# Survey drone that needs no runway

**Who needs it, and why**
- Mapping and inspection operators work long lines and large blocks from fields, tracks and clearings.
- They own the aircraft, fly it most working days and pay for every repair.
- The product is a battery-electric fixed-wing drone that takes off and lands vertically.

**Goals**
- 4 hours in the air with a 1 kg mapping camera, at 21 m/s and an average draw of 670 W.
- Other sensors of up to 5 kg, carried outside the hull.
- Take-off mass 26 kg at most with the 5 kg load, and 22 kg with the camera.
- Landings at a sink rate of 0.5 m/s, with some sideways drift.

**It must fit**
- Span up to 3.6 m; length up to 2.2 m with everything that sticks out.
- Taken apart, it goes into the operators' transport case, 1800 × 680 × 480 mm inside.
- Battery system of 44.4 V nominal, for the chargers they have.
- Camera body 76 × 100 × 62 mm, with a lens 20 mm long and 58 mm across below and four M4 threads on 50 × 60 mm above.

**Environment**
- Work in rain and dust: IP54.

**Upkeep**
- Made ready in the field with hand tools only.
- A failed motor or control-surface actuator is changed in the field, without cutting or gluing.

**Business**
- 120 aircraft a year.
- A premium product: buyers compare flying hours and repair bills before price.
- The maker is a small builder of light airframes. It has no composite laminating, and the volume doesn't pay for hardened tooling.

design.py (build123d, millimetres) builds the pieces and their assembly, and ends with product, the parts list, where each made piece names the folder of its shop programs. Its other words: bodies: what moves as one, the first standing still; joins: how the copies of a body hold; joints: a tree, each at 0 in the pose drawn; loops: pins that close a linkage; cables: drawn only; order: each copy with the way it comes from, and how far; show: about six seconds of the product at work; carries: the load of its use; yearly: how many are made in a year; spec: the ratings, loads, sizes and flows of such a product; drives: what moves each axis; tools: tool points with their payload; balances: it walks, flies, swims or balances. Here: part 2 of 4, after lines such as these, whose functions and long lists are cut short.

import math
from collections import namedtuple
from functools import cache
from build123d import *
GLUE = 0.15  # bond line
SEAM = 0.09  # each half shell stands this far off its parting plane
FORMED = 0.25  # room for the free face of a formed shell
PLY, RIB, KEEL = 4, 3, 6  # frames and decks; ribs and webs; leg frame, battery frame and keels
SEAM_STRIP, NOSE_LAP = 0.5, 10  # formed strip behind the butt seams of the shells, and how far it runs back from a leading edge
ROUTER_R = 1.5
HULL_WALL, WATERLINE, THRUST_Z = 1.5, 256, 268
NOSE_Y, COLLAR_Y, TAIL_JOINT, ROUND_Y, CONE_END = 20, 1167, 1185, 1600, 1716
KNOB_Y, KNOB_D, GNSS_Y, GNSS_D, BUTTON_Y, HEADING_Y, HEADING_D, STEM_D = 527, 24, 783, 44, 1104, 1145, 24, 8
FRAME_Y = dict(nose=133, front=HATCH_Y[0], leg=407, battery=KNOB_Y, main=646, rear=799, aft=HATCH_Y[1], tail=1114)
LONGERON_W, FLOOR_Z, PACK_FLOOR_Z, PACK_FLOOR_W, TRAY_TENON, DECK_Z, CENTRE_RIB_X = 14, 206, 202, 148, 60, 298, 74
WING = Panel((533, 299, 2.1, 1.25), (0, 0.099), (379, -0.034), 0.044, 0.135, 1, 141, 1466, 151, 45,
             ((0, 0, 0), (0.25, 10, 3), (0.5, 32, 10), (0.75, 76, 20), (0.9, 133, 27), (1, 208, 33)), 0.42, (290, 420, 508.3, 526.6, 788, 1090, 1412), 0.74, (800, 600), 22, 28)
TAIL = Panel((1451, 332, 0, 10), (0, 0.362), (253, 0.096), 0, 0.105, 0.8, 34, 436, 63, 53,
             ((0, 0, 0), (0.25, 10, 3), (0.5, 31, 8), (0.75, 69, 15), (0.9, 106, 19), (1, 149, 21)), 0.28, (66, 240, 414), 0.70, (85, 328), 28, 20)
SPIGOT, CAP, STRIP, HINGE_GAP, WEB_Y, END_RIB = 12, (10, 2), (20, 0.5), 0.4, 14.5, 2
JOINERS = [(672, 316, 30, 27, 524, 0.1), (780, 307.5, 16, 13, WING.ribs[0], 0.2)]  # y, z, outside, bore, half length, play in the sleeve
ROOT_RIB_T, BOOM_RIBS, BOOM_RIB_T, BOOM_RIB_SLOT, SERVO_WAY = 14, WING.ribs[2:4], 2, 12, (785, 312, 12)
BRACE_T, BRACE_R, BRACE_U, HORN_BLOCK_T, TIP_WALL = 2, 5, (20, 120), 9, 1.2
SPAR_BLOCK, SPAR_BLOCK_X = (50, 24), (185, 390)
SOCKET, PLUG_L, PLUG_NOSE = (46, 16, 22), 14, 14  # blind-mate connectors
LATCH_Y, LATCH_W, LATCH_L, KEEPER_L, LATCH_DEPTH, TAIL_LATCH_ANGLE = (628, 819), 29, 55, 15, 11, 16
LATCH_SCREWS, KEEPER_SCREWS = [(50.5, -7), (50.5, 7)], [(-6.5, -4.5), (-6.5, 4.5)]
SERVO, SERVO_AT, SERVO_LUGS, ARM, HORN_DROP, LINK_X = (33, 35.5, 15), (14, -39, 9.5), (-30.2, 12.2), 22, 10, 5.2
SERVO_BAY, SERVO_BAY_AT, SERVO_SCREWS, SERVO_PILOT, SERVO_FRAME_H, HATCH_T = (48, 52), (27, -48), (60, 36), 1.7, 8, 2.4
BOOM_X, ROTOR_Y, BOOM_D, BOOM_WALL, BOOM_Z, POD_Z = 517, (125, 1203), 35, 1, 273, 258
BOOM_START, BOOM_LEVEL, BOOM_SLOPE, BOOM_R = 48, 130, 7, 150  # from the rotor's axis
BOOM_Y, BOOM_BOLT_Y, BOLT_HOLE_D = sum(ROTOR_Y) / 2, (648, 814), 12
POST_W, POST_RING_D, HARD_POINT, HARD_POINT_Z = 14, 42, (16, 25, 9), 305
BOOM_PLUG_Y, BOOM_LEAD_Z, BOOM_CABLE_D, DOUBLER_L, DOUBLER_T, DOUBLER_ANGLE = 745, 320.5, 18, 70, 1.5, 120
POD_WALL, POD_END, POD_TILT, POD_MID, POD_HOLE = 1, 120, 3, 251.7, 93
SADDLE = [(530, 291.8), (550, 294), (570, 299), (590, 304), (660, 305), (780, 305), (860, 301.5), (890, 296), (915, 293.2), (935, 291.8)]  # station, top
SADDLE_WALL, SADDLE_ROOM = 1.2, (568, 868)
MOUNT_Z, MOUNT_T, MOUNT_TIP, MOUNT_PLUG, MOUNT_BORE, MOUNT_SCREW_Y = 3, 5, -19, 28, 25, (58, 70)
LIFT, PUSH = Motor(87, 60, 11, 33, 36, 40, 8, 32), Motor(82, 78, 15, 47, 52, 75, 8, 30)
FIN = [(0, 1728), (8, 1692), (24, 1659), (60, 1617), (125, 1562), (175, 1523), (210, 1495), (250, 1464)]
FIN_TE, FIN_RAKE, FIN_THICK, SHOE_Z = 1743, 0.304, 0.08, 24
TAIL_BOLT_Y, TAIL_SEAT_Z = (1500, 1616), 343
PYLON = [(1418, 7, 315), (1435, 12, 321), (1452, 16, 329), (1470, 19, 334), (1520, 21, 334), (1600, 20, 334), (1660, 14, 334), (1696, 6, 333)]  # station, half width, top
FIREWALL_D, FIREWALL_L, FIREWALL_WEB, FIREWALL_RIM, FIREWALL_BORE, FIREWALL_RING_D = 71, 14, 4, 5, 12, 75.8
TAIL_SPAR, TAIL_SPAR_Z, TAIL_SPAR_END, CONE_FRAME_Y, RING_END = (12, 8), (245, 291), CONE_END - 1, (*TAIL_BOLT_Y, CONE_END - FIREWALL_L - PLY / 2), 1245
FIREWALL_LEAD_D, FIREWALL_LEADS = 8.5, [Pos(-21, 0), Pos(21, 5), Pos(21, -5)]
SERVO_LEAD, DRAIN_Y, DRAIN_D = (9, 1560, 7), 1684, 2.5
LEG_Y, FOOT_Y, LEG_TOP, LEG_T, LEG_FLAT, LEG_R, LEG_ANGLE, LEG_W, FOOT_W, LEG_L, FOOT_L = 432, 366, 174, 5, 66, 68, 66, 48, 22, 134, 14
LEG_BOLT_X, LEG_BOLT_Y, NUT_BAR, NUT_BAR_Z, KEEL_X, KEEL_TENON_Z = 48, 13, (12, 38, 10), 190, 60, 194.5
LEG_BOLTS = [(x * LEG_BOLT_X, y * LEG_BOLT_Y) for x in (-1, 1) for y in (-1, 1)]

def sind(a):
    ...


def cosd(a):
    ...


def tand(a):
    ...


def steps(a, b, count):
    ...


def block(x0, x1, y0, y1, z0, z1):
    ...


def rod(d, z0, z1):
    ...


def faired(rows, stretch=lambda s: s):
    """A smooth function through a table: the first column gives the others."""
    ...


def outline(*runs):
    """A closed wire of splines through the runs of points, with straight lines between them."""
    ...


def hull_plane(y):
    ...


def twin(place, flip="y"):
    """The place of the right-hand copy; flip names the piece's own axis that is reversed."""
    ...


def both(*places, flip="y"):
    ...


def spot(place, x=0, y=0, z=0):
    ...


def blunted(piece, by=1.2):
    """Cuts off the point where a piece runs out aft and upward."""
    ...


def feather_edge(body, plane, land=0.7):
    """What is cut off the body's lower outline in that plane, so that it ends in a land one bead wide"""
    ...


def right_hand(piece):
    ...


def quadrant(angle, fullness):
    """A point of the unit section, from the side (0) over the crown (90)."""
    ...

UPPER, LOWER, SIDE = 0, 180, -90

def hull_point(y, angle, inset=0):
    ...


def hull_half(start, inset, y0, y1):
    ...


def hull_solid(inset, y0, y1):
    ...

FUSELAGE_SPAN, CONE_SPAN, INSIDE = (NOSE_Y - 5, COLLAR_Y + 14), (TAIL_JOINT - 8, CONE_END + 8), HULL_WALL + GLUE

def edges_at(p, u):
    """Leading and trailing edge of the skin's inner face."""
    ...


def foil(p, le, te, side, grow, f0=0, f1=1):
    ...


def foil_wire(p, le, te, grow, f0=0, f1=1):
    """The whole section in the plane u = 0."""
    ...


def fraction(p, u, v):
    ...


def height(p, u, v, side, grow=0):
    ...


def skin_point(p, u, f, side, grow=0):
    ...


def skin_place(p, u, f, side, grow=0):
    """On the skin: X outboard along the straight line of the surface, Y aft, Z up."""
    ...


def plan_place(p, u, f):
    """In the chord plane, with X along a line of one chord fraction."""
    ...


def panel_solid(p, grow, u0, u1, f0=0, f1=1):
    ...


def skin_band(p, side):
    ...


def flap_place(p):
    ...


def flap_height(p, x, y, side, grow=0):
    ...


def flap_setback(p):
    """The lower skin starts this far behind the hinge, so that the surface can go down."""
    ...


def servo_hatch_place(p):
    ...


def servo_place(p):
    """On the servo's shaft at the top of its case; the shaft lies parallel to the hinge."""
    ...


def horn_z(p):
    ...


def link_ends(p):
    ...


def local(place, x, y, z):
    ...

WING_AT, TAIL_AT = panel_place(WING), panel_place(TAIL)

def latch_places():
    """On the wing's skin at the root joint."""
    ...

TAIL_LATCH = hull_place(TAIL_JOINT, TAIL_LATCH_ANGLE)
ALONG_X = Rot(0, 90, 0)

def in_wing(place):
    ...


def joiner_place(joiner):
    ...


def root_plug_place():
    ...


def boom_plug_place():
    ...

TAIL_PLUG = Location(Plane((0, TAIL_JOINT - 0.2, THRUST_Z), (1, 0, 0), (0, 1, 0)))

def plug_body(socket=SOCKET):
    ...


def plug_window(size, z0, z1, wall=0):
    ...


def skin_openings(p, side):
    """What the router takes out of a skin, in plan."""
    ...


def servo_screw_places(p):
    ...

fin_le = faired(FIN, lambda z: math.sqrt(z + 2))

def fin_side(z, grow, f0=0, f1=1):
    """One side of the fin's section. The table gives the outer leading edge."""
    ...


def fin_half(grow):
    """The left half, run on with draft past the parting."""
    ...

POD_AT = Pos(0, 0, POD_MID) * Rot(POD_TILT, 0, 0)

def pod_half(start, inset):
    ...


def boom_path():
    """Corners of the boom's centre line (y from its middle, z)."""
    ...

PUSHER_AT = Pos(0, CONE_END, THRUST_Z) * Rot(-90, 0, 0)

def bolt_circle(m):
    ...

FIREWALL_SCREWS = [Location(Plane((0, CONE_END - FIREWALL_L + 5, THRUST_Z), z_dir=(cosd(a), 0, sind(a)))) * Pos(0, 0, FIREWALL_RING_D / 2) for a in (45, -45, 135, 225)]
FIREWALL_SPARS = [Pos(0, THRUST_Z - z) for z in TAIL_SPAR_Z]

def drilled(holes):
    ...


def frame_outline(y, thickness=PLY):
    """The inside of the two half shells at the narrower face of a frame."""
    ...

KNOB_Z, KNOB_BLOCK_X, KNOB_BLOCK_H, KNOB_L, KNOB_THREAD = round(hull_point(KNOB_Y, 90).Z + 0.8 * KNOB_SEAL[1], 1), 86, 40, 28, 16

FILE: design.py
def make_hatch_knob():  # M6 shank
    with BuildPart() as knob:
        with BuildSketch(Plane.XZ):
            Polygon((0, -KNOB_L), (2.3, -KNOB_L), (3, 0.7 - KNOB_L), (3, 0), (KNOB_D / 2, 0), (KNOB_D / 2, 3.5), (KNOB_D / 2 - 1, 4.5), (0, 4.5), align=None)
        revolve(axis=Axis.Z)
    return knob.part


def latch_block(x0, x1):
    return block(x0, x1, -LATCH_W / 2 - 1.6, LATCH_W / 2 + 1.6, -LATCH_DEPTH - 10.2, 8)


def latch_pocket(x0, x1, screws):
    return [block(x0, x1, -LATCH_W / 2, LATCH_W / 2, -LATCH_DEPTH, 12), *(Pos(x, y) * rod(2.3, -LATCH_DEPTH - 9, 0) for x, y in screws)]


ASLANT = Rot(34, 0, 0)  # a root fairing fits the printer's bed only along its diagonal


def make_root_fairing_left():
    """Blends the wing into the fuselage, and holds the sleeves, the keepers and the socket."""
    le, te = edges_at(WING, WING.root)
    face = WING.root - SEAM

    def blend(less, f0=0, f1=1, start=face):
        rows = [(start, 0, 0), (122, 0.5, 1), (104, 2.4, 5), (84, 6, 16), (62, 10, 34)]  # u, swell, trailing edge moved aft
        return Solid.make_loft([Pos(u, 0, 0) * foil_wire(WING, le - WING.le[1] * (face - u), te + aft, WING.wall + swell - less, f0, f1) for u, swell, aft in rows])
    hull = WING_AT.inverse() * hull_half(UPPER, -GLUE, 500, 980)
    room = blend(1.8, 0.025, 0.88, face - 3)
    room -= [place * latch_block(-KEEPER_L - 2, 1) for place in latch_places()] + [in_wing(joiner_place(j)) * rod(j[2] + 6, 0, 200) for j in JOINERS]
    room -= root_plug_place() * block(-SOCKET[0] / 2 - 2, SOCKET[0] / 2 + 2, -SOCKET[1] / 2 - 2, 60, -10, 1)
    room -= [Pos(0, crossing(j, face).Y) * block(0, 200, -1.2, 1.2, -60, 60) for j in JOINERS]  # webs from skin to skin
    edge = feather_edge(blend(0) - hull, Plane((0, 0, 0), (0, 1, 0), (0, 0, -1)))
    with BuildPart() as fairing:
        add(blend(0))
        add(room, mode=Mode.SUBTRACT)
        add(hull, mode=Mode.SUBTRACT)
        add(edge, mode=Mode.SUBTRACT)
        add([in_wing(joiner_place(j)) * rod(j[2] + 2 + 2 * GLUE, 0, 200) for j in JOINERS], mode=Mode.SUBTRACT)
        add([place * cut for place in latch_places() for cut in latch_pocket(-KEEPER_L, 2, KEEPER_SCREWS)], mode=Mode.SUBTRACT)
        add(root_plug_place() * plug_window(SOCKET, -SOCKET[2] - 1, 2), mode=Mode.SUBTRACT)
    with BuildPart() as aslant:
        add(blunted(ASLANT * fairing.part, 3))
    return aslant.part


def make_root_fairing_right():
    return right_hand(make_root_fairing_left())


def tube(d, bore, length):
    with BuildPart() as pipe:
        with BuildSketch():
            Circle(d / 2)
            Circle(bore / 2, mode=Mode.SUBTRACT)
        extrude(amount=length / 2, both=True)
        chamfer(pipe.edges().filter_by(GeomType.CIRCLE), 0.3)
    return pipe.part


def sleeve_end(joiner):
    return joiner[4] + 0.5


# All sleeves cure on the two mandrels of one jig, so that the wings and the fuselage have the same centres
def make_centre_sleeve(joiner):
    return tube(joiner[2] + 2, joiner[2] + joiner[5], 2 * (WING.root - 2))


def make_wing_sleeve(joiner):  # the main one runs out to the boom, and takes its pitching moment to the root rib
    return tube(joiner[2] + 2, joiner[2] + joiner[5], sleeve_end(joiner) - WING.root - 0.5)


def make_joiner(joiner):  # a millimetre or more of end play between its stops
    return tube(*joiner[2:4], 2 * joiner[4] + 1)


def spar_boss(z, d, y0, y1):
    return Pos(0, 0, z) * Rot(-90, 0, 0) * rod(d, y0, y1)


def make_tail_collar():
    """Ends the fuselage: sockets for the tail spars, the keepers and the connector."""
    face, start = TAIL_JOINT - SEAM, COLLAR_Y - 16
    room = hull_solid(INSIDE + 2, start - 2, face - 3)
    room -= [place * latch_block(-KEEPER_L - 2, 1) for place in both(TAIL_LATCH)]
    room -= TAIL_PLUG * plug_window(SOCKET, -10, 1, 2) + block(-1.2, 1.2, face - 10, face, 200, 350)
    with BuildPart() as collar:
        add(hull_solid(0, COLLAR_Y + SEAM, face))
        add(hull_solid(INSIDE, start, COLLAR_Y + 1))  # spigot
        add(room, mode=Mode.SUBTRACT)
        add([spar_boss(z, TAIL_SPAR[0] + 5, FRAME_Y["tail"] - 6, face - 1) for z in TAIL_SPAR_Z])
        add([spar_boss(z, TAIL_SPAR[0] + 0.3, FRAME_Y["tail"] - 3, face + 1) for z in TAIL_SPAR_Z], mode=Mode.SUBTRACT)
        add([place * cut for place in both(TAIL_LATCH) for cut in latch_pocket(-KEEPER_L, 3, KEEPER_SCREWS)], mode=Mode.SUBTRACT)
        add(TAIL_PLUG * plug_window(SOCKET, -SOCKET[2] - 1, 2), mode=Mode.SUBTRACT)
    return collar.part


def make_draw_latch():
    """Base, lever and adjustable bail as one solid, closed with the lever past centre"""
    floor = -LATCH_DEPTH
    with BuildPart() as latch:
        add(block(4, LATCH_L - 0.8, -12, 12, floor, floor + 1.2))
        add([block(8, 18, y, y + 1.2, floor + 1, -2) for y in (-8, 6.8)])  # pivot cheeks
        with BuildSketch(Plane.XY.offset(-2.2)):
            with Locations((26, 0)):
                RectangleRounded(41, 25.6, 1.5)
        extrude(amount=1.4)  # lever
        add([block(10, 44, y, y + 1, -8.5, -2) for y in (-12.4, 11.4)])
        add([Pos(0, y, -7) * ALONG_X * rod(2, -11.6, 24) for y in (-10.6, 10.6)])  # bail
        add(Pos(-11.6, 0, -7) * Rot(90, 0, 0) * rod(2.1, -11.8, 11.8))
        add([Pos(x, y) * rod(3.2, floor - 1, floor + 2) for x, y in LATCH_SCREWS], mode=Mode.SUBTRACT)
    return latch.part


def make_latch_keeper():
    with BuildPart() as keeper:
        with BuildSketch(Plane.XZ):
            Polygon((-10.5, -LATCH_DEPTH), (-2.5, -LATCH_DEPTH), (-2.5, -LATCH_DEPTH + 1.2), (-3.4, -LATCH_DEPTH + 1.2), (-9.4, -LATCH_DEPTH + 1.2), (-9.4, -1.6), (-12.6, -1.6), (-12.6, -5.8), (-10.5, -5.8), align=None)
        extrude(amount=8.5, both=True)
        add([Pos(x, y) * rod(3.2, -LATCH_DEPTH - 1, -5) for x, y in KEEPER_SCREWS], mode=Mode.SUBTRACT)
    return keeper.part


def plug_nose(socket, play=0):
    return Trapezoid(socket[0] - 6 + 2 * play, socket[1] - 4.5 + 2 * play, 80, mode=Mode.PRIVATE)  # keyed


def make_socket(size=SOCKET, play=0.4):
    with BuildPart() as socket:
        Box(*size, align=(Align.CENTER, Align.CENTER, Align.MAX))
        with BuildSketch():
            add(plug_nose(size, play))
        extrude(amount=-PLUG_NOSE - 0.5, mode=Mode.SUBTRACT)
        chamfer(socket.faces().sort_by(Axis.Z)[-1].inner_wires()[0].edges(), 0.8)
    return socket.part


def make_plug(socket=SOCKET):  # its body holds the contacts' cups
    with BuildPart() as plug:
        with Locations((0, 0, 0.4)):
            Box(*plug_body(socket), PLUG_L, align=(Align.CENTER, Align.CENTER, Align.MIN))
        with BuildSketch(Plane.XY.offset(0.4)):
            add(plug_nose(socket))
        extrude(amount=-PLUG_NOSE - 0.4)
        chamfer(plug.faces().sort_by(Axis.Z)[0].edges(), 1.2)
    return plug.part


# ---------------------------------------------------------------- legs
LEG_ARC = math.radians(LEG_ANGLE) * (LEG_R + LEG_T / 2)
LEG_PIVOT = Pos(LEG_FLAT, 0, LEG_TOP - LEG_T - LEG_R)


def leg_edge(s):
    """Centre and width of the strip, s along it from the start of the bend."""
    t = min(s / (LEG_ARC + LEG_L - FOOT_L), 1)
    return (FOOT_Y - LEG_Y) * t, LEG_W + (FOOT_W - LEG_W) * t


def leg_place(s):
    """In the middle of the strip, X along it."""
    return LEG_PIVOT * Rot(0, LEG_ANGLE * min(s / LEG_ARC, 1), 0) * Pos(max(s - LEG_ARC, 0), leg_edge(s)[0], LEG_R + LEG_T / 2)


def make_leg_bow():
    def section(s):
        return leg_place(s) * ALONG_X * Wire.make_rect(LEG_T, leg_edge(s)[1])
    leg = [Solid.make_loft([section(s) for s in steps(0, LEG_ARC, 7)]), Solid.make_loft([section(LEG_ARC + s) for s in (0, LEG_L - FOOT_L, LEG_L)], ruled=True)]
    with BuildPart() as bow:
        add(block(0, LEG_FLAT, -LEG_W / 2, LEG_W / 2, LEG_TOP - LEG_T, LEG_TOP))
        add(leg)
        mirror(about=Plane.YZ)
        with Locations(*[(x, y, LEG_TOP) for x, y in LEG_BOLTS]):
            Hole(2.75)
    return bow.part


FOOT_AT = Pos(0, LEG_Y, 0) * leg_place(LEG_ARC + LEG_L)


def make_foot():
    with BuildPart() as foot:
        add(block(1 - FOOT_L, 12, -FOOT_W / 2 - 2, FOOT_W / 2 + 2, -LEG_T / 2 - 2, LEG_T / 2 + 2))
        fillet(foot.edges().filter_by(Axis.X), 2)
        add(FOOT_AT.inverse() * block(0, 400, 0, 800, -50, 0), mode=Mode.SUBTRACT)  # sole
        add(block(-FOOT_L, GLUE, -FOOT_W / 2 - 0.25, FOOT_W / 2 + 0.25, -LEG_T / 2 - 0.25, LEG_T / 2 + 0.25), mode=Mode.SUBTRACT)
    return foot.part


def make_leg_saddle():
    with BuildPart() as saddle:
        with BuildSketch(Plane((0, LEG_Y, LEG_TOP))):
            RectangleRounded(2 * LEG_FLAT, LEG_W, 6)
            with Locations(*LEG_BOLTS):
                Circle(2.9, mode=Mode.SUBTRACT)
        extrude(amount=20)
        add(hull_half(LOWER, -0.05, 380, 480), mode=Mode.SUBTRACT)
    return saddle.part


def make_leg_block():  # bonded against the leg frame and between the keels
    with BuildPart() as seat:
        with BuildSketch(Plane((0, LEG_Y, PACK_FLOOR_Z))):
            RectangleRounded(2 * (KEEL_X - GLUE) - KEEL, 2 * (LEG_Y - FRAME_Y["leg"]) - KEEL, 2)
            RectangleRounded(70, LEG_W - 16, 6, mode=Mode.SUBTRACT)
            with Locations(*LEG_BOLTS):
                Circle(2.9, mode=Mode.SUBTRACT)
        extrude(amount=-40)
        add(hull_half(LOWER, INSIDE, 380, 480), mode=Mode.INTERSECT)
        with BuildSketch(Plane((0, LEG_Y, NUT_BAR_Z))):
            with Locations((-LEG_BOLT_X, 0), (LEG_BOLT_X, 0)):
                Rectangle(NUT_BAR[0] + 0.4, NUT_BAR[1] + 0.4)
        extrude(amount=20, mode=Mode.SUBTRACT)
    return seat.part


NUT_BAR_HOLES = [Pos(0, y * LEG_BOLT_Y, NUT_BAR[2]) for y in (-1, 1)]


def make_nut_bar():  # M5; the bow's bolts clamp the block under it
    with BuildPart() as bar:
        Box(*NUT_BAR, align=(Align.CENTER, Align.CENTER, Align.MIN))
        with Locations(*NUT_BAR_HOLES):
            Hole(2.5)
    return bar.part


# ---------------------------------------------------------------- wing and tail panels
def skin_holes(p, side):
    return [(place * Pos(0, 0, 1), 2.5, HATCH_T + 4) for place in servo_screw_places(p)] if side < 0 else []


@cache
def panel_skin(p, side):
    openings = skin_openings(p, side)
    with BuildPart() as skin:
        add(skin_band(p, side))
        for _, opening in openings:
            extrude(opening, 60, both=True, mode=Mode.SUBTRACT)
        if side < 0:
            add(drilled(skin_holes(p, side)), mode=Mode.SUBTRACT)
    return skin.part


@cache
def flap_skin(p, side):
    """A control surface's skin, with X along its hinge."""
    with BuildPart() as skin:
        add(flap_place(p).inverse() * skin_band(p, side))
        add(block(END_RIB + 0.35, p.flap[1] - END_RIB - 0.2, HINGE_GAP if side > 0 else flap_setback(p), 200, -60, 60), mode=Mode.INTERSECT)
    return skin.part


def section_face(p, u, grow, f0=0, f1=1):
    return Face(Location(Plane.YZ).inverse() * foil_wire(p, *edges_at(p, u), grow, f0, f1))


def lightening(p, u, v0, v1, rim):
    """A window between v0 and v1 that leaves a rim under both skins."""
    top, bottom = ([(v, height(p, u, v, side, -rim)) for v in steps(v0, v1, 7)] for side in (1, -1))
    with BuildSketch() as window:
        add(Face(outline(top, bottom[::-1])))
        fillet(window.vertices(), min(4, 0.4 * (top[-1][1] - bottom[-1][1]), 0.4 * (top[0][1] - bottom[0][1])))
    return window.sketch


def spar_mid(p, u):
    return (skin_point(p, u, p.spar, 1) + skin_point(p, u, p.spar, -1)) / 2


def crossing(joiner, u):
    """Where a joiner's axis passes the wing's station u."""
    a, b = (local(WING_AT, x, *joiner[:2]) for x in (0, 1))
    return a + (b - a) * ((u - a.X) / (b.X - a.X))


def rib_sleeves(p, u):
    return [j for j in JOINERS if p is WING and u <= j[4]]


def lap_height(p, u):
    """Where the slots of a rib and the web meet; the boom's ribs keep most of their depth."""
    return skin_point(p, u, p.spar, 1).Z - BOOM_RIB_SLOT if u in BOOM_RIBS else spar_mid(p, u).Z


@cache
def rib(p, index, windows, thickness=RIB, last=0.9):
    """A rib, notched for the spar and cut short of the nose strip; windows are given as chord fractions. Those ahead of a control surface end at the rear web."""
    u = p.ribs[index]
    le, te = edges_at(p, u)
    spar, skew = spar_mid(p, u), Plane(plan_place(p, u, p.spar)).x_dir
    slack = thickness * skew.Y / skew.X + 2 * GLUE
    first = (NOSE_LAP + 1.5) / (te - le)
    if p is TAIL and u < BRACE_U[1]:
        first = fraction(p, u + RIB / 2, spar_mid(p, u + RIB / 2).Y + (RIB / 2 + BRACE_T + GLUE) / skew.X)
    if 0 < index < len(p.ribs) - 1 and u > p.flap[0]:
        last = min(fraction(p, u + RIB / 2, skin_point(p, u - RIB / 2, p.hinge, 1).Y - (WEB_Y + RIB / 2 + GLUE) / Plane(flap_place(p)).x_dir.X), last)
    holes = [lightening(p, u, le + a * (te - le), le + b * (te - le), 5 if p is WING else 4) for a, b in windows]
    with BuildPart() as plate:
        with BuildSketch():
            add(section_face(p, u + thickness / 2, -GLUE, first, last))
            for side in (1, -1):
                a, b = (skin_point(p, u, p.spar + d, side) for d in (-0.01, 0.01))
                with Locations(((a.Y + b.Y) / 2, (a.Z + b.Z) / 2)):
                    Rectangle(CAP[0] / skew.X + slack, 2 * (CAP[1] + 2 * GLUE + 0.1), math.degrees(math.atan2(b.Z - a.Z, b.Y - a.Y)), mode=Mode.SUBTRACT)
            with Locations((spar.Y, lap_height(p, u) + 30)):
                Rectangle(RIB / skew.X + slack, 60, mode=Mode.SUBTRACT)
            for joiner in rib_sleeves(p, u):
                with Locations((crossing(joiner, u).Y, crossing(joiner, u).Z)):
                    Circle(joiner[2] / 2 + 1 + GLUE, mode=Mode.SUBTRACT)
            if holes:
                add(holes, mode=Mode.SUBTRACT)
        extrude(amount=thickness / 2, both=True)
    return plate.part


def boom_rib_place(u):
    """Upright, on one side of the hard points."""
    y, z, incidence, dihedral = WING.frame
    x = BOOM_X + math.copysign((HARD_POINT[0] + BOOM_RIB_T) / 2 + GLUE, u - BOOM_X)
    return Pos(x, y, z + u * sind(dihedral)) * Rot(-incidence, 0, 0) * Location(Plane.YZ)


def boom_rib(index):
    """Aluminium, and whole between the boom's two bolts but for the ways of the leads."""
    to_rib = boom_rib_place(WING.ribs[index]).inverse()
    ways = [(BOOM_PLUG_Y, BOOM_LEAD_Z, 26, 11), (*SERVO_WAY[:2], SERVO_WAY[2] + 2, SERVO_WAY[2])]
    with BuildPart() as plate:
        add(rib(WING, index, ((0.06, 0.16),), BOOM_RIB_T, 0.84))
        with BuildSketch():
            for y, z, length, high in ways:
                with Locations(tuple(spot(to_rib, BOOM_X, y, z))[:2]):
                    SlotOverall(length, high)
        extrude(amount=BOOM_RIB_T, both=True, mode=Mode.SUBTRACT)
    return plate.part


def make_wing_rib_1():
    return rib(WING, 0, ((0.06, 0.24), (0.46, 0.59), (0.7, 0.78)))


def make_wing_rib_2():
    return rib(WING, 1, ((0.06, 0.21), (0.46, 0.76)))


def make_wing_rib_3():
    return boom_rib(2)


def make_wing_rib_4():  # also the main joiner's stop
    return boom_rib(3)


def make_wing_rib_5():
    return rib(WING, 4, ((0.07, 0.37), (0.47, 0.74)))


def make_wing_rib_6():
    return rib(WING, 5, ((0.08, 0.36), (0.48, 0.64)))


def make_wing_rib_7():
    return rib(WING, 6, ((0.09, 0.35), (0.49, 0.66)))


def make_tail_rib_1():  # starts behind the brace
    return rib(TAIL, 0, ((0.34, 0.64),))


def make_tail_rib_2():
    return rib(TAIL, 1, ((0.09, 0.21), (0.35, 0.57)))


def make_tail_rib_3():
    return rib(TAIL, 2, ((0.36, 0.55),))


def spar_span(p):
    return p.root + (ROOT_RIB_T + 1 if p is WING else SPIGOT + 3), p.end - SPIGOT - 3


def cap_place(p, side):
    return skin_place(p, sum(spar_span(p)) / 2, p.spar, side, -GLUE - CAP[1] / 2)


def make_spar_cap(p):
    with BuildPart() as cap:
        Box(spar_span(p)[1] - spar_span(p)[0], *CAP)
    return cap.part


def web_edge(p, u, side):
    return skin_point(p, u, p.spar, side, -CAP[1] - 2 * GLUE - 0.05)


def crossed_ribs(p):
    return [u for u in p.ribs if p is WING or u > BRACE_U[1]]


def main_web(p):
    """Slotted from below for the ribs; X along the spar from the centreline."""
    stretch = 1 / Plane(plan_place(p, 0, p.spar)).x_dir.X
    u0, u1 = spar_span(p)
    edge = lambda u, side: (u * stretch, web_edge(p, u, side).Z)
    with BuildPart() as web:
        with BuildSketch():
            Polygon(edge(u0, -1), edge(u1, -1), edge(u1, 1), edge(u0, 1), align=None)
            for u in crossed_ribs(p):
                thickness, lean = (BOOM_RIB_T, (lap_height(p, u) - web_edge(p, u, -1).Z) * tand(p.frame[3])) if u in BOOM_RIBS else (RIB, 0)  # the boom's ribs stand upright
                with Locations(((u - lean / 2) * stretch, lap_height(p, u) + 0.1 - 30)):
                    Rectangle((thickness + lean) * stretch + RIB * math.sqrt(stretch ** 2 - 1) + 2 * GLUE, 60, mode=Mode.SUBTRACT)
        extrude(amount=RIB / 2, both=True)
    return web.part


def make_wing_web():
    return main_web(WING)


def make_tail_web():
    return main_web(TAIL)


def nose_strip(p):
    """Bonded across the leading edge's seam: onto the lower skin first, then the upper skin closes on it"""
    def section(u):
        def curve(grow):
            le, te = edges_at(p, u)
            top, bottom = ([(u, v, w) for v, w in foil(p, le, te, side, grow, 0, NOSE_LAP / (te - le))[::2]] for side in (1, -1))
            return top[:0:-1] + [(u, top[0][1], 0)] + bottom[1:]
        return outline(curve(-GLUE), curve(-GLUE - SEAM_STRIP)[::-1])
    with BuildPart() as strip:
        add(Solid.make_loft([section(u) for u in steps(*spar_span(p), 5)]))
    return strip.part


def make_wing_nose_strip_left():
    return nose_strip(WING)


def make_wing_nose_strip_right():
    return right_hand(nose_strip(WING))


def make_tail_nose_strip():
    return nose_strip(TAIL)


def horn_tenon(p):
    """The height and the middle of the tenon by which a control surface's spar stands in its horn."""
    low, high = (flap_height(p, 0, WEB_Y, side) for side in (-1, 1))
    return round((high - low) / 2), (high + low) / 2

def hinge_web(p, y, x0, x1):
    """A web between the skins, parallel to the hinge and y behind it."""
    edge = lambda x, side: (x, side * min(side * flap_height(p, x, y + d, side, -GLUE) for d in (-RIB / 2, RIB / 2)))
    with BuildPart() as web:
        with BuildSketch():
            Polygon(edge(x0, -1), edge(x1, -1), edge(x1, 1), edge(x0, 1), align=None)
            if y > 0:
                with Locations((x0, horn_tenon(p)[1])):
                    Rectangle(2 * END_RIB, horn_tenon(p)[0])
        extrude(amount=RIB / 2, both=True)
    return web.part


def rear_web(p):
    ribs = [max(u for u in p.ribs if u < p.flap[0]) + RIB / 2, p.ribs[-1] - RIB / 2]
    place = Plane(flap_place(p))
    x0, x1 = ((u - spot(flap_place(p), 0, -WEB_Y).X) / place.x_dir.X for u in ribs)
    skew = abs(place.x_dir.Y) * RIB / 2 + GLUE
    return hinge_web(p, -WEB_Y, x0 + skew, x1 - skew)


def make_wing_rear_web():
    return rear_web(WING)


def make_tail_rear_web():
    return rear_web(TAIL)


def make_aileron_spar():
    return hinge_web(WING, WEB_Y, END_RIB + 0.3, WING.flap[1] - END_RIB - 0.1)


def make_ruddervator_spar():
    return hinge_web(TAIL, WEB_Y, END_RIB + 0.3, TAIL.flap[1] - END_RIB - 0.1)


def end_rib(p, x, horn):
    """Closes a control surface; the inboard one is also its horn."""
    start, place = spot(flap_place(p), x), Plane(flap_place(p))
    chord = (edges_at(p, start.X)[1] - start.Y) / (place.y_dir.Y - p.te[1] * place.y_dir.X) - 0.2
    top, bottom = ([(y, flap_height(p, x, y, side, p.wall)) for y in steps(first, chord, 6)] for side, first in ((1, HINGE_GAP), (-1, flap_setback(p) + 12 * horn)))
    with BuildPart() as plate:
        with BuildSketch():
            add(Face(outline(top, bottom[::-1], *([[(2.5, horn_z(p) - 3.5)], [(-2.5, horn_z(p) + 3.5)], [(flap_setback(p), horn_z(p) + HORN_DROP)]] if horn else []))))
            if horn:
                with Locations((0, horn_z(p))):
                    Circle(4.5)
                    Circle(1.55, mode=Mode.SUBTRACT)
                with Locations((WEB_Y, horn_tenon(p)[1])):
                    Rectangle(RIB + 2 * GLUE, horn_tenon(p)[0] + 2 * GLUE, mode=Mode.SUBTRACT)
        extrude(amount=END_RIB / 2, both=True)
    return plate.part


HORN_BLOCK_X = END_RIB + 0.3


def horn_block(p):
    """Fills the root of a control surface behind its spar: the horn is bonded flat on it, and both skins over it"""
    depth = lambda y, side: side * min(side * flap_height(p, x, y, side, -GLUE) for x in (HORN_BLOCK_X, HORN_BLOCK_X + HORN_BLOCK_T))
    first = WEB_Y + RIB / 2 + GLUE
    last = max(y for y in range(20, 60) if depth(y, 1) - depth(y, -1) > HORN_BLOCK_T / 2)
    top, bottom = ([(y, depth(y, side)) for y in steps(first, last, 5)] for side in (1, -1))
    with BuildPart() as filler:
        with BuildSketch():
            add(Face(outline(top, bottom[::-1])))
        extrude(amount=HORN_BLOCK_T / 2, both=True)
    return filler.part


def make_aileron_block():
    return horn_block(WING)


def make_ruddervator_block():
    return horn_block(TAIL)


def make_aileron_horn():
    return end_rib(WING, END_RIB / 2, True)


def make_aileron_end():
    return end_rib(WING, WING.flap[1] - END_RIB / 2, False)


def make_ruddervator_horn():
    return end_rib(TAIL, END_RIB / 2, True)


def make_ruddervator_end():
    return end_rib(TAIL, TAIL.flap[1] - END_RIB / 2, False)


def hinge_strip(p):
    with BuildPart() as strip:
        with BuildSketch():
            with Locations((p.flap[1] / 2, 0)):
                RectangleRounded(p.flap[1] - 12, STRIP[0], 2)
        extrude(amount=STRIP[1] / 2, both=True)
    return strip.part


def make_aileron_hinge():  # aramid cloth
    return hinge_strip(WING)


def make_ruddervator_hinge():  # aramid cloth
    return hinge_strip(TAIL)


def spigot(p, u0, u1):
    return panel_solid(p, -GLUE - 0.05, u0, u1, 0, 0.88)


@cache
def tip(p):
    row, radius = faired(p.tip), p.tip_length / math.radians(p.tip_curl)
    le, te = edges_at(p, p.end)

    def section(t, grow, f0=0, f1=1):
        place = Pos(p.end + SEAM, 0, radius) * Rot(0, -p.tip_curl * t, 0) * Pos(0, 0, -radius)
        return place * foil_wire(p, le + row(t)[0], te + row(t)[1], grow, f0, f1)
    room = Solid.make_loft([section(t, p.wall - TIP_WALL, 0.03, 0.86) for t in steps(0.03, 0.78, 9)])
    with BuildPart() as cap:
        add(blunted(Solid.make_loft([section(1 - (1 - s) ** 1.4, p.wall) for s in steps(0, 1, 11)])))
        add(spigot(p, p.end - SPIGOT, p.end + 1))
        add(room, mode=Mode.SUBTRACT)
        add(panel_solid(p, -GLUE - TIP_WALL - 0.1, p.end - SPIGOT - 1, p.end + 0.03 * p.tip_length + 2, 0.05, 0.8), mode=Mode.SUBTRACT)
    return cap.part


def make_root_rib_left():
    """Closes the wing's root, holds the latches and the plug, and is thick between the sleeves, which it couples; only its pockets are in view."""
    u = WING.root + SEAM
    solid = block(u, u + 5, -50, 500, -50, 80) + [place * latch_block(0.5, LATCH_L + 2) for place in latch_places()] + [in_wing(joiner_place(j)) * rod(j[2] + 6, u + 1.5, u + ROOT_RIB_T - 1) for j in JOINERS]
    solid += block(u, u + ROOT_RIB_T, *[crossing(j, u).Y for j in JOINERS], -50, 80)
    le, te = edges_at(WING, u)
    windows = [lightening(WING, u, le + a * (te - le), le + b * (te - le), 6) for a, b in ((0.05, 0.15),)]
    with BuildPart() as plate:
        add(solid)
        add(panel_solid(WING, -GLUE, u, u + 70, 0, 0.89), mode=Mode.INTERSECT)
        extrude(Plane.YZ.offset(u - 1) * windows[0], 7, dir=(1, 0, 0), mode=Mode.SUBTRACT)
        add([in_wing(joiner_place(j)) * rod(j[2] + 2 + 2 * GLUE, 100, 200) for j in JOINERS], mode=Mode.SUBTRACT)
        add([place * cut for place in latch_places() for cut in latch_pocket(-2, LATCH_L, LATCH_SCREWS)], mode=Mode.SUBTRACT)
        add(root_plug_place() * plug_window(plug_body(), -2, PLUG_L + 2), mode=Mode.SUBTRACT)
    return plate.part


def make_root_rib_right():
    return right_hand(make_root_rib_left())


def spar_block_place(x):
    """On the main sleeve's axis, with Y toward the spar's web."""
    aft = Plane(WING_AT * plan_place(WING, 0, WING.spar)).y_dir
    return Location(Plane((x, *JOINERS[0][:2]), (1, 0, 0), Vector(1, 0, 0).cross(aft)))


def spar_block(x):
    """Bonded between the main sleeve and the spar's web, it hands the wing's bending over to the joiner."""
    length, high = SPAR_BLOCK
    web = spar_block_place(x).inverse() * WING_AT * plan_place(WING, 0, WING.spar) * block(0, 600, -RIB / 2 - GLUE, 80, -80, 80)
    with BuildPart() as filler:
        add(block(-length / 2, length / 2, 11.8, 60, -high / 2, high / 2))
        add([ALONG_X * rod(JOINERS[0][2] + 2 + 2 * GLUE, -length, length), web], mode=Mode.SUBTRACT)
    return filler.part


def make_inner_spar_block():
    return spar_block(SPAR_BLOCK_X[0])


def make_outer_spar_block():
    return spar_block(SPAR_BLOCK_X[1])


def make_sleeve_stop():  # keeps the rear joiner centred
    with BuildPart() as stop:
        with BuildSketch():
            RectangleRounded(44, 12, 3)
        extrude(amount=RIB / 2, both=True)
    return stop.part


def make_front_hard_point():
    """Bonded between the boom's ribs and round the main sleeve; the origin is under the front bolt"""
    y, z, bore = JOINERS[0][0] - BOOM_BOLT_Y[0], JOINERS[0][1] - HARD_POINT_Z, JOINERS[0][2] + 2 + 2 * GLUE
    front, step, back, low, high = -9, POST_W / 2 + 3.5, y + 20, z - 18.5, z + 19
    with BuildPart() as point:
        with BuildSketch(Plane.YZ) as plan:
            Polygon((front, 0), (step, 0), (step, low), (back, low), (back, high), (front, high), align=None)
            fillet([corner for corner in plan.vertices() if (corner.X, corner.Y) != (front, 0)], 3.5)
            with Locations((y, z)):
                Circle(bore / 2, mode=Mode.SUBTRACT)
        extrude(amount=HARD_POINT[0] / 2, both=True)
        with Locations((0, 0, high)):
            CounterBoreHole(3.3, 5.5, high - HARD_POINT[2], high)
    return point.part


def make_hard_point():  # at the rear bolt
    with BuildPart() as point:
        Box(*HARD_POINT, align=(Align.CENTER, Align.CENTER, Align.MIN))
        with Locations((0, 0, HARD_POINT[2])):
            Hole(3.3)
    return point.part


def under_hatch(p, grow):
    """The panel's body as the servo hatch sees it."""
    return servo_hatch_place(p).inverse() * panel_solid(p, grow, p.flap[0] - 60, p.flap[0] + 100)


@cache
def servo_frame(p):
    """Bonded inside the lower skin, it takes the hatch's screws"""
    with BuildPart() as ring:
        with BuildSketch():
            RectangleRounded(SERVO_SCREWS[0] + 10, SERVO_BAY[1] + 7, 4)
            RectangleRounded(SERVO_BAY[0] + 1, SERVO_BAY[1] + 1, 3, mode=Mode.SUBTRACT)
            with GridLocations(*SERVO_SCREWS, 2, 2):
                Circle(SERVO_PILOT / 2, mode=Mode.SUBTRACT)
        extrude(amount=SERVO_FRAME_H)
        add(under_hatch(p, -0.05), mode=Mode.INTERSECT)
    return ring.part


@cache
def servo_hatch(p):
    """A plate with two posts for the servo's lugs, and a slot for its arm"""
    servo = servo_hatch_place(p).inverse() * servo_place(p)
    posts = [servo * block(8, 24, y - 3.1, y + 3.1, -SERVO_AT[2] - 3, 5) for y in SERVO_LUGS]
    with BuildPart() as hatch:
        with BuildSketch(Plane.XY.offset(-HATCH_T)):
            RectangleRounded(SERVO_SCREWS[0] + 10, SERVO_BAY[1] + 8, 5)
            with GridLocations(*SERVO_SCREWS, 2, 2):
                Circle(1.3, mode=Mode.SUBTRACT)
            with Locations((servo.position.X - 4.1, servo.position.Y)):
                RectangleRounded(5, 31, 1.5, mode=Mode.SUBTRACT)
        extrude(amount=HATCH_T + 4)
        add(under_hatch(p, p.wall + FORMED), mode=Mode.SUBTRACT)
        add(posts)
        split(bisect_by=Plane.XY.offset(-HATCH_T))
        add([servo * Pos(0, y, 0) * ALONG_X * rod(1.8, 7, 17) for y in SERVO_LUGS], mode=Mode.SUBTRACT)
    return hatch.part


def make_servo():
    with BuildPart() as case:
        with Locations((SERVO[0] / 2, sum(SERVO_LUGS) / 2, 0)):
            Box(*SERVO)
        fillet(case.edges().filter_by(Axis.X), 1.5)
        add(block(6, 8, SERVO_LUGS[0] - 2.8, SERVO_LUGS[1] + 2.8, -6, 6))
        add([Pos(0, y, 0) * ALONG_X * rod(2.5, 5, 9) for y in SERVO_LUGS], mode=Mode.SUBTRACT)
        add(ALONG_X * rod(6.1, 0, 6), mode=Mode.SUBTRACT)
    return case.part


ARM_X, ARM_T = LINK_X + 3.1 - SERVO_AT[0], 3.2


def make_servo_arm():  # on the 25-tooth output spline
    with BuildPart() as arm:
        with BuildSketch(Plane.YZ.offset(ARM_X)):
            Circle(5)
            with Locations((0, -ARM / 2)):
                SlotCenterToCenter(ARM, 7, 90)
            with Locations((0, -ARM)):
                Circle(1.55, mode=Mode.SUBTRACT)
        extrude(amount=ARM_T)
        add(ALONG_X * rod(6, ARM_X + 1, 5.9))
    return arm.part


def make_pushrod(p):  # two ball links on a threaded rod
    length = (link_ends(p)[1] - link_ends(p)[0]).length
    with BuildPart() as link:
        add(ALONG_X * rod(3, 3, length - 3))
        add([ALONG_X * rod(4.6, x, x + 11) for x in (2, length - 13)])
        with Locations((0, 0), (length, 0)):
            Cylinder(3.8, 6)
            Cylinder(1.55, 6, mode=Mode.SUBTRACT)
    return link.part


def make_wing_upper_skin_left():
    return panel_skin(WING, 1)


def make_wing_upper_skin_right():
    return right_hand(panel_skin(WING, 1))


def make_wing_lower_skin_left():
    return panel_skin(WING, -1)


def make_wing_lower_skin_right():
    return right_hand(panel_skin(WING, -1))


def make_aileron_upper_skin_left():
    return flap_skin(WING, 1)


def make_aileron_upper_skin_right():
    return right_hand(flap_skin(WING, 1))


def make_aileron_lower_skin_left():
    return flap_skin(WING, -1)


def make_aileron_lower_skin_right():
    return right_hand(flap_skin(WING, -1))


def make_wing_tip_left():
    return tip(WING)


def make_wing_tip_right():
    return right_hand(tip(WING))


def make_wing_servo_frame_left():
    return servo_frame(WING)


def make_wing_servo_frame_right():
    return right_hand(servo_frame(WING))


def make_wing_servo_hatch_left():
    return servo_hatch(WING)


def make_wing_servo_hatch_right():
    return right_hand(servo_hatch(WING))


def make_tail_upper_skin_left():
    return panel_skin(TAIL, 1)


def make_tail_upper_skin_right():
    return right_hand(panel_skin(TAIL, 1))


def make_tail_lower_skin_left():
    return panel_skin(TAIL, -1)


def make_tail_lower_skin_right():
    return right_hand(panel_skin(TAIL, -1))


def make_ruddervator_upper_skin_left():
    return flap_skin(TAIL, 1)


def make_ruddervator_upper_skin_right():
    return right_hand(flap_skin(TAIL, 1))


def make_ruddervator_lower_skin_left():
    return flap_skin(TAIL, -1)


def make_ruddervator_lower_skin_right():
    return right_hand(flap_skin(TAIL, -1))


def make_tail_tip_left():
    return tip(TAIL)


def make_tail_tip_right():
    return right_hand(tip(TAIL))


def make_tail_servo_frame_left():
    return servo_frame(TAIL)


def make_tail_servo_frame_right():
    return right_hand(servo_frame(TAIL))


def make_tail_servo_hatch_left():
    return servo_hatch(TAIL)


def make_tail_servo_hatch_right():
    return right_hand(servo_hatch(TAIL))


# ---------------------------------------------------------------- tail centre, pylon and cone
@cache
def centre_solid(grow, f0=0, f1=1, u=TAIL.root - SEAM):
    root = foil_wire(TAIL, *edges_at(TAIL, u), TAIL.wall + grow, f0, f1)
    rise = TAIL.root / 2 * sind(TAIL.frame[3])
    middle = Pos(0, TAIL.frame[0], TAIL.frame[1] + rise) * foil_wire(TAIL, *edges_at(TAIL, TAIL.root / 2), TAIL.wall + grow, f0, f1)
    return Solid.make_loft([twin(TAIL_AT, "x") * Pos(-u, 0, 0) * root, middle, TAIL_AT * Pos(u, 0, 0) * root])


def brace_bend():
    return 2 * math.degrees(math.asin(-Plane(TAIL_AT * plan_place(TAIL, 0, TAIL.spar)).y_dir.X))


def brace_place():
    """On the front face of the left leg, where it leaves the bend: X outboard, Y down the bend's line, Z aft."""
    web = Plane(TAIL_AT * plan_place(TAIL, 0, TAIL.spar) * Pos(0, RIB / 2 + GLUE))
    out = web.y_dir.cross(Vector(1, 0, 0)).cross(web.y_dir).normalized()
    return Location(Plane(web.origin + out * ((BRACE_R + BRACE_T) * tand(brace_bend() / 2) - web.origin.X / out.X), out, web.y_dir))


def brace_leg(above=0, below=0):
    """Level across the centre, then a bond line short of each cap."""
    top, bottom = ([spot(brace_place().inverse() * TAIL_AT, *web_edge(TAIL, u, side)) + (0, more, 0) for u in BRACE_U] for side, more in ((1, -above - GLUE / 2), (-1, below + GLUE / 2)))
    return [(0, top[0].Y), *[(q.X, q.Y) for q in top + bottom[::-1]], (0, bottom[0].Y)]


def brace(grow=0, above=0, below=0):
    leg = brace_leg(above, below)
    with BuildPart() as strip:
        with BuildSketch(Plane.XY.offset(-grow)):
            Polygon(*leg, align=None)
        extrude(amount=BRACE_T + 2 * grow, dir=(0, 0, 1))
        end = strip.faces().sort_by(Axis.X)[0]
        mirror(about=Plane(brace_place().inverse() * Location(Plane.YZ)))
        revolve(end, Axis((0, 0, BRACE_R + BRACE_T), (0, 1, 0)), brace_bend())
    return strip.part


def make_tail_brace():  # carries the spar through the centre, bonded behind both webs and between their caps
    return brace()


def make_tail_centre():
    """Joins the two tail panels round the brace, and takes the two bolts; hollow, with a web through each bolt; drawn in the left panel's frame."""
    to_left, hollow = TAIL_AT.inverse(), (-TAIL.wall - 1.4, 0.04, 0.82)
    left = TAIL_AT * spigot(TAIL, TAIL.root - 1, TAIL.root + SPIGOT)
    mouth = TAIL_AT * panel_solid(TAIL, -1.55, TAIL.root - 3, TAIL.root + SPIGOT + 1, 0.05, 0.8)
    room = centre_solid(*hollow, TAIL.root - 1) + [mouth, mouth.mirror(Plane.YZ)]
    room -= [block(-1, 1, 1400, 1800, 300, 400), brace_place() * brace(2, 20, 20)]
    room -= [Pos(0, y, 0) * part for y in TAIL_BOLT_Y for part in (rod(16, 300, 400), block(-60, 60, -1.2, 1.2, 300, 400))]
    slot = brace_place() * brace(GLUE, GLUE, 20)
    with BuildPart() as centre:
        add(to_left * centre_solid(0))
        add([to_left * left, to_left * left.mirror(Plane.YZ)])
        add([to_left * room, to_left * slot], mode=Mode.SUBTRACT)
        for y in TAIL_BOLT_Y:
            add([to_left * Pos(0, y, 0) * cut for cut in (rod(5.5, 300, 400), rod(10, TAIL_SEAT_Z - 2, 400))], mode=Mode.SUBTRACT)
        add([to_left * Pos(x * SERVO_LEAD[0], SERVO_LEAD[1], 0) * rod(SERVO_LEAD[2], 300, 335) for x in (-1, 1)], mode=Mode.SUBTRACT)
    return centre.part


PYLON_INSERT_Z, ACROSS = 321, Rot(0, 0, 90)  # the pylon lies along the printer's bed


def make_pylon():
    row = faired(PYLON)

    def section(y, wall=0):
        (half, top), foot = row(y), 296
        return outline([((half - wall) * quadrant(a, 3)[0] * (1 - 0.1 * quadrant(a, 3)[1]), y, foot + (top - wall - foot) * quadrant(a, 3)[1]) for a in steps(0, 180, 13)])
    body = Solid.make_loft([section(y) for y in steps(PYLON[0][0], PYLON[-1][0], 14)]) - hull_solid(-GLUE, 1400, 1710)
    edge = feather_edge(body, Plane.YZ)
    room = Solid.make_loft([section(y, 4) for y in steps(PYLON[3][0], PYLON[-2][0] + 15, 9)]) - centre_solid(2)
    room -= [block(-30, 30, y - 9, end + 9, 290, 340) for y, end in zip(TAIL_BOLT_Y, (SERVO_LEAD[1], TAIL_BOLT_Y[1]))]  # solid round the inserts and the leads' holes
    with BuildPart() as pylon:
        add(body)
        add(edge, mode=Mode.SUBTRACT)
        add([centre_solid(0.05), room], mode=Mode.SUBTRACT)
        add([Pos(0, y, 0) * rod(6, PYLON_INSERT_Z - 7.5, 340) for y in TAIL_BOLT_Y], mode=Mode.SUBTRACT)
        add([Pos(x * SERVO_LEAD[0], SERVO_LEAD[1], 0) * rod(SERVO_LEAD[2], 290, 340) for x in (-1, 1)], mode=Mode.SUBTRACT)
    with BuildPart() as across:
        add(ACROSS * pylon.part)
    return across.part


def cone_openings():
    """What the router takes out, seen along X."""
    return [("latch", Pos(TAIL_JOINT, TAIL_LATCH.position.Z) * RectangleRounded(2 * LATCH_L, LATCH_W, ROUTER_R)),
            ("end of the cone", Pos(CONE_END + 20, THRUST_Z) * RectangleRounded(40, 100, 6))]


def cone_holes():
    return [(Pos(*SERVO_LEAD[:2], 315), SERVO_LEAD[2], 13)] + [(place * Pos(0, 0, 4), 6.5, 8) for place in FIREWALL_SCREWS[:2]]


@cache
def make_cone_left():
    openings = cone_openings()
    with BuildPart() as half:
        add([hull_half(SIDE, 0, *CONE_SPAN), fin_half(HULL_WALL)])
        add(block(SEAM, 100, TAIL_JOINT + SEAM, 1800, SHOE_Z + SEAM, 400), mode=Mode.INTERSECT)
        add([hull_half(SIDE, HULL_WALL, *CONE_SPAN), fin_half(0)], mode=Mode.SUBTRACT)
        for _, opening in openings:
            extrude(Plane.YZ.offset(-1) * opening, 80, dir=(1, 0, 0), mode=Mode.SUBTRACT)
        add(drilled(cone_holes()), mode=Mode.SUBTRACT)
    return half.part


def make_cone_right():
    return right_hand(make_cone_left())


def seam_strip(curve, stations):
    """Bonded across a seam of the cone, as its second half closes"""
    with BuildPart() as strip:
        add(Solid.make_loft([outline(curve(s, GLUE), curve(s, GLUE + SEAM_STRIP)[::-1]) for s in stations]))
    return strip.part


def cone_strip(angle, end):
    return seam_strip(lambda y, inset: [hull_point(y, angle + a, HULL_WALL + inset) for a in steps(-17.5, 17.5, 6)], steps(TAIL_JOINT + 18, end, 7))


def make_crown_strip():  # behind it the pylon bridges the seam
    return cone_strip(90, CONE_FRAME_Y[0] - PLY)


def make_keel_strip():
    return cone_strip(-90, FIN[-1][1] + 8)


def make_fin_strip():
    def curve(z, inset):
        left = fin_side(z, -inset, 0, 1.5 * NOSE_LAP / (FIN_TE - FIN_RAKE * z - fin_le(z)[0]))[::2]
        return left[:0:-1] + [Vector(0, left[0].Y, z)] + [Vector(-q.X, q.Y, z) for q in left[1:]]
    return seam_strip(curve, steps(SHOE_Z + 18, FIN[-2][0], 8))


def make_cone_ring():
    """Starts the cone: holds the latches, the tail spars and the plug; only its pockets are in view."""
    face = TAIL_JOINT + SEAM
    room = hull_solid(INSIDE + 1.8, face + 3, RING_END + 2)
    room -= [place * latch_block(-3, LATCH_L + 9) for place in both(TAIL_LATCH)] + [spar_boss(z, TAIL_SPAR[0] + 5, face, face + 30) for z in TAIL_SPAR_Z]
    room += block(-60, 60, face + 16, RING_END + 2, 305, 350) + hull_plane(face + 16) * Solid.extrude(Face(Wire.make_polygon([(-29, 235), (29, 235), (59, 205), (-59, 205)])), (0, 0, -60))
    with BuildPart() as ring:
        add(hull_solid(INSIDE, face, RING_END))
        add(room, mode=Mode.SUBTRACT)
        add([spar_boss(z, TAIL_SPAR[0] + 0.3, face - 1, face + 31) for z in TAIL_SPAR_Z], mode=Mode.SUBTRACT)
        add([place * cut for place in both(TAIL_LATCH) for cut in latch_pocket(-3, LATCH_L, LATCH_SCREWS)], mode=Mode.SUBTRACT)
        add(TAIL_PLUG * plug_window(plug_body(), -2, PLUG_L + 2), mode=Mode.SUBTRACT)
    return ring.part


FIN_FRAME_Y, FIN_POST_T, FIN_POST_FEET, FIN_POST_TOP = 1580, 9, (160, 110), 235
FIN_SPAR_FOOT, FIN_SPAR_RAKE, FIN_SPAR_L = (1694, 44), 28, 150
FIN_SPAR_AT = Pos(0, *FIN_SPAR_FOOT) * Rot(90 + FIN_SPAR_RAKE, 0, 0)


def fin_room(at):
    """Half the fin's inside width at that point, less the bond line."""
    side = fin_side(at.Z, -GLUE)
    return min(a.X + (b.X - a.X) * (at.Y - a.Y) / (b.Y - a.Y) for a, b in zip(side, side[1:]) if a.Y <= at.Y < b.Y)


def fin_outline(place, start, end, thickness):
    """The inside of the fin at the narrower face of a plate that stands across it."""
    left = [(min(fin_room(spot(place, 0, s, way * thickness / 2)) for way in (-1, 1)), s) for s in steps(start, end, 7)]
    return Face(outline(left, [(-x, s) for x, s in reversed(left)]))


def cone_frame(y, thickness=PLY, post_foot=None):
    with BuildPart() as plate:
        with BuildSketch():
            add(frame_outline(y, thickness))
            if post_foot:  # a post runs down into the fin and holds it, as the rear foot, against side loads; the face grain runs along it
                add(fin_outline(hull_plane(y), post_foot, FIN_POST_TOP, thickness))
            with Locations(*[(0, z) for z in TAIL_SPAR_Z]):
                Circle(TAIL_SPAR[0] / 2 + GLUE, mode=Mode.SUBTRACT)
            with Locations((0, THRUST_Z)):
                RectangleRounded(54, 24, 6, mode=Mode.SUBTRACT)
        extrude(amount=thickness / 2, both=True)
    return plate.part


def make_cone_frame_1():
    return cone_frame(CONE_FRAME_Y[0])


def make_cone_frame_2():
    return cone_frame(CONE_FRAME_Y[1], FIN_POST_T, FIN_POST_FEET[1])


def make_cone_frame_3():  # the firewall's rim bears on it
    return cone_frame(CONE_FRAME_Y[2])


def make_fin_frame():
    return cone_frame(FIN_FRAME_Y, FIN_POST_T, FIN_POST_FEET[0])


def make_fin_spar():
    """Ties the fin's two skins together from the shoe to the rear post; water drains under its foot"""
    with BuildPart() as spar:
        with BuildSketch():
            add(fin_outline(FIN_SPAR_AT, 0, FIN_SPAR_L, PLY))
        extrude(amount=PLY / 2, both=True)
    return spar.part


TAIL_SPAR_START = FRAME_Y["tail"]


def make_tail_spar():
    return tube(*TAIL_SPAR, TAIL_SPAR_END - TAIL_SPAR_START)


def make_fin_shoe():
    def section(z, grow, f0=0, f1=1):
        left = fin_side(z, grow, f0, f1)
        right = [Vector(-q.X, q.Y, z) for q in left]
        return outline(left, right[::-1]) if f0 else outline(left[:0:-1] + [Vector(0, left[0].Y, z)] + right[1:])
    with BuildPart() as shoe:
        add(Solid.make_loft([section(z, HULL_WALL) for z in (0, 2, 5, 10, 16, SHOE_Z - SEAM)]))
        add(Solid.make_loft([section(z, -GLUE, 0.06, 0.75) for z in (SHOE_Z - 1, SHOE_Z + 6, SHOE_Z + 14)]))  # spigot
        add(Pos(0, DRAIN_Y) * rod(DRAIN_D, 0, SHOE_Z + 20), mode=Mode.SUBTRACT)  # drains the fin and the cone
    return shoe.part


def make_firewall_ring():  # bonded in the cone's end; the firewall slides in it
    with BuildPart() as ring:
        with BuildSketch(Plane.XY.offset(-FIREWALL_L)):
            Circle(FIREWALL_RING_D / 2)
            Circle(FIREWALL_D / 2 + 0.05, mode=Mode.SUBTRACT)
        extrude(amount=FIREWALL_L - 0.2)
        add([PUSHER_AT.inverse() * place * rod(3.2, -4, 1) for place in FIREWALL_SCREWS], mode=Mode.SUBTRACT)
    return ring.part


def make_firewall():
    """Thrust presses its rim on the last frame, and the two tail spars stand in its web against the torque; the screws only keep it in"""
    radius, cup, bore = FIREWALL_D / 2, FIREWALL_D / 2 - FIREWALL_RIM, FIREWALL_BORE / 2
    with BuildPart() as wall:
        with BuildSketch(Plane.XZ):
            Polygon((bore, 0), (radius - 0.5, 0), (radius, -0.5), (radius, 0.5 - FIREWALL_L), (radius - 0.5, -FIREWALL_L), (cup, -FIREWALL_L), (cup, -FIREWALL_WEB), (bore, -FIREWALL_WEB), align=None)
        revolve(axis=Axis.Z)
        with Locations(*bolt_circle(PUSH)):
            Hole(2.25, FIREWALL_WEB)
        with Locations(*FIREWALL_LEADS):
            Hole(FIREWALL_LEAD_D / 2, FIREWALL_WEB)
        with Locations(*FIREWALL_SPARS):
            Hole(TAIL_SPAR[0] / 2 + 0.1, FIREWALL_WEB)
        add([PUSHER_AT.inverse() * place * rod(3, -9, 0) for place in FIREWALL_SCREWS], mode=Mode.SUBTRACT)
    return wall.part


SENSOR = (20, 4)


def make_shaft_sensor():  # bonded on the firewall's web; its nose reaches through the bore to the magnet in the shaft's end
    with BuildPart() as sensor:
        add([rod(SENSOR[0], -SENSOR[1], 0), rod(FIREWALL_BORE - 0.6, 0, FIREWALL_WEB - 1)])
    return sensor.part


# ---------------------------------------------------------------- booms and pods
def make_boom():
    corners = boom_path()
    with BuildPart() as boom:
        with BuildLine(Plane.YZ) as path:
            FilletPolyline(*corners, radius=BOOM_R)
        with BuildSketch(Plane((0, *corners[0]), z_dir=(0, 1, 0))):
            Circle(BOOM_D / 2)
            Circle(BOOM_D / 2 - BOOM_WALL, mode=Mode.SUBTRACT)
        sweep(path=path.line)
        add([Pos(0, end * (BOOM_Y - ROTOR_Y[0] - y), POD_Z) * rod(4.1, -30, 0) for end in (-1, 1) for y in MOUNT_SCREW_Y], mode=Mode.SUBTRACT)  # clock the motor mounts
        add(Pos(0, BOOM_PLUG_Y - BOOM_Y, BOOM_Z) * rod(BOOM_CABLE_D, 0, 30), mode=Mode.SUBTRACT)
    return boom.part


def make_boom_doubler():  # gives back the section that the cable hole takes
    with BuildPart() as doubler:
        with BuildSketch(Plane.XY.rotated((0, DOUBLER_ANGLE / 2 - 90, 0))):
            with Locations((BOOM_D / 2 + GLUE + DOUBLER_T / 2, 0)):
                Rectangle(DOUBLER_T, DOUBLER_L)
        revolve(axis=Axis((0, 0, 0), (0, -1, 0)), revolution_arc=DOUBLER_ANGLE)
        add(rod(BOOM_CABLE_D, 0, BOOM_D), mode=Mode.SUBTRACT)
    return doubler.part


def make_boom_grommet():  # lines the cable hole
    with BuildPart() as grommet:
        add(rod(BOOM_CABLE_D - 0.15, 0, BOOM_D) - rod(BOOM_CABLE_D - 2.2, 0, BOOM_D))
        add(spar_boss(0, BOOM_D + 2 * (GLUE + DOUBLER_T), -20, 20) - spar_boss(0, BOOM_D - 6, -20, 20), mode=Mode.INTERSECT)
    return grommet.part


def make_bush(hole, length):  # lines a hole that a phase lead passes
    with BuildPart() as bush:
        add([rod(hole - 0.1, 0, length), rod(hole + 1.2, -0.8, 0)])
        Hole(hole / 2 - 0.65, 2 * length)
    return bush.part


POST_L = HARD_POINT_Z - BOOM_Z
POST_THREAD = POST_L - BOOM_D / 2 - GLUE


def make_boom_post():
    """A ring bonded round the whole tube, in a jig that holds the boom by its screw holes; M6 in its boss"""
    with BuildPart() as post:
        with BuildSketch(Plane.XZ) as plan:
            with Locations((0, -POST_L)):
                Circle(POST_RING_D / 2)
            Rectangle(POST_W, POST_L, align=(Align.CENTER, Align.MAX))
            fillet([corner for corner in plan.vertices() if -POST_L / 2 < corner.Y < -1], 3.5)
            with Locations((0, -POST_L)):
                Circle(BOOM_D / 2 + GLUE, mode=Mode.SUBTRACT)
        extrude(amount=POST_W / 2, both=True)
        Hole(3, POST_L)
    return post.part


SADDLE_ENDS = [0, *[y + way * (POST_W / 2 + GLUE) for y in BOOM_BOLT_Y for way in (-1, 1)], 1000]


@cache
def saddle_body():
    top, half = faired(SADDLE), BOOM_D / 2 + 1.3

    def section(y, wall=0):
        rise = top(y)[0] - BOOM_Z
        fullness = 2 + 0.07 * (rise - half)
        points = [(abs(cosd(a)) ** fullness + abs(sind(a)) ** fullness) ** (-1 / fullness) for a in steps(0, 180, 13)]
        return outline([(BOOM_X + (half - wall) * r * cosd(a), y, BOOM_Z + (rise - wall) * r * sind(a)) for r, a in zip(points, steps(0, 180, 13))])
    wing = lambda grow: WING_AT * panel_solid(WING, WING.wall + FORMED + 0.15 + grow, BOOM_X - 30, BOOM_X + 30)
    boom = lambda grow: Pos(BOOM_X, 0, 0) * spar_boss(BOOM_Z, BOOM_D + 2 * grow, 500, 960)
    room = Solid.make_loft([section(y, SADDLE_WALL) for y in steps(*SADDLE_ROOM, 13)]) - block(0, 1000, 0, 1000, 0, BOOM_Z + 5) - wing(SADDLE_WALL)
    room -= [block(0, 1000, y - POST_W / 2 - 2, y + POST_W / 2 + 2, 0, 400) for y in BOOM_BOLT_Y]
    room -= boom_plug_place() * plug_window(plug_body(), 0, 25, 1.5) - boom(DOUBLER_T + 2 * GLUE)
    with BuildPart() as saddle:
        add(Solid.make_loft([section(y) for y in steps(SADDLE[0][0], SADDLE[-1][0], 16)]))
        for cut in (boom(GLUE), wing(0), room, boom_plug_place() * plug_window(plug_body(), 0, 25)):
            add(cut, mode=Mode.SUBTRACT)
    return saddle.part


def saddle(k):
    with BuildPart() as part:
        add(saddle_body())
        add(block(0, 1000, *SADDLE_ENDS[2 * k:2 * k + 2], 0, 400), mode=Mode.INTERSECT)  # in three lengths, between the posts
    return part.part


def make_front_saddle_left():
    return saddle(0)


def make_middle_saddle_left():
    return saddle(1)


def make_rear_saddle_left():
    return saddle(2)


def make_front_saddle_right():
    return right_hand(make_front_saddle_left())


def make_middle_saddle_right():
    return right_hand(make_middle_saddle_left())


def make_rear_saddle_right():
    return right_hand(make_rear_saddle_left())


def pod_shell(start):
    with BuildPart() as shell:
        add(pod_half(start, 0))
        add(block(-80, 80, -100, POD_END, *((SEAM, 50) if start == UPPER else (-50, -SEAM))), mode=Mode.INTERSECT)
        add(pod_half(start, POD_WALL), mode=Mode.SUBTRACT)
    return shell.part


def pod_holes():
    return [(POD_AT.inverse() * place * Pos(0, 0, 281), 5, 11) for place in bolt_circle(LIFT)]


def make_pod_top():
    with BuildPart() as shell:
        add(pod_shell(UPPER))
        add(drilled(pod_holes()), mode=Mode.SUBTRACT)
    return shell.part
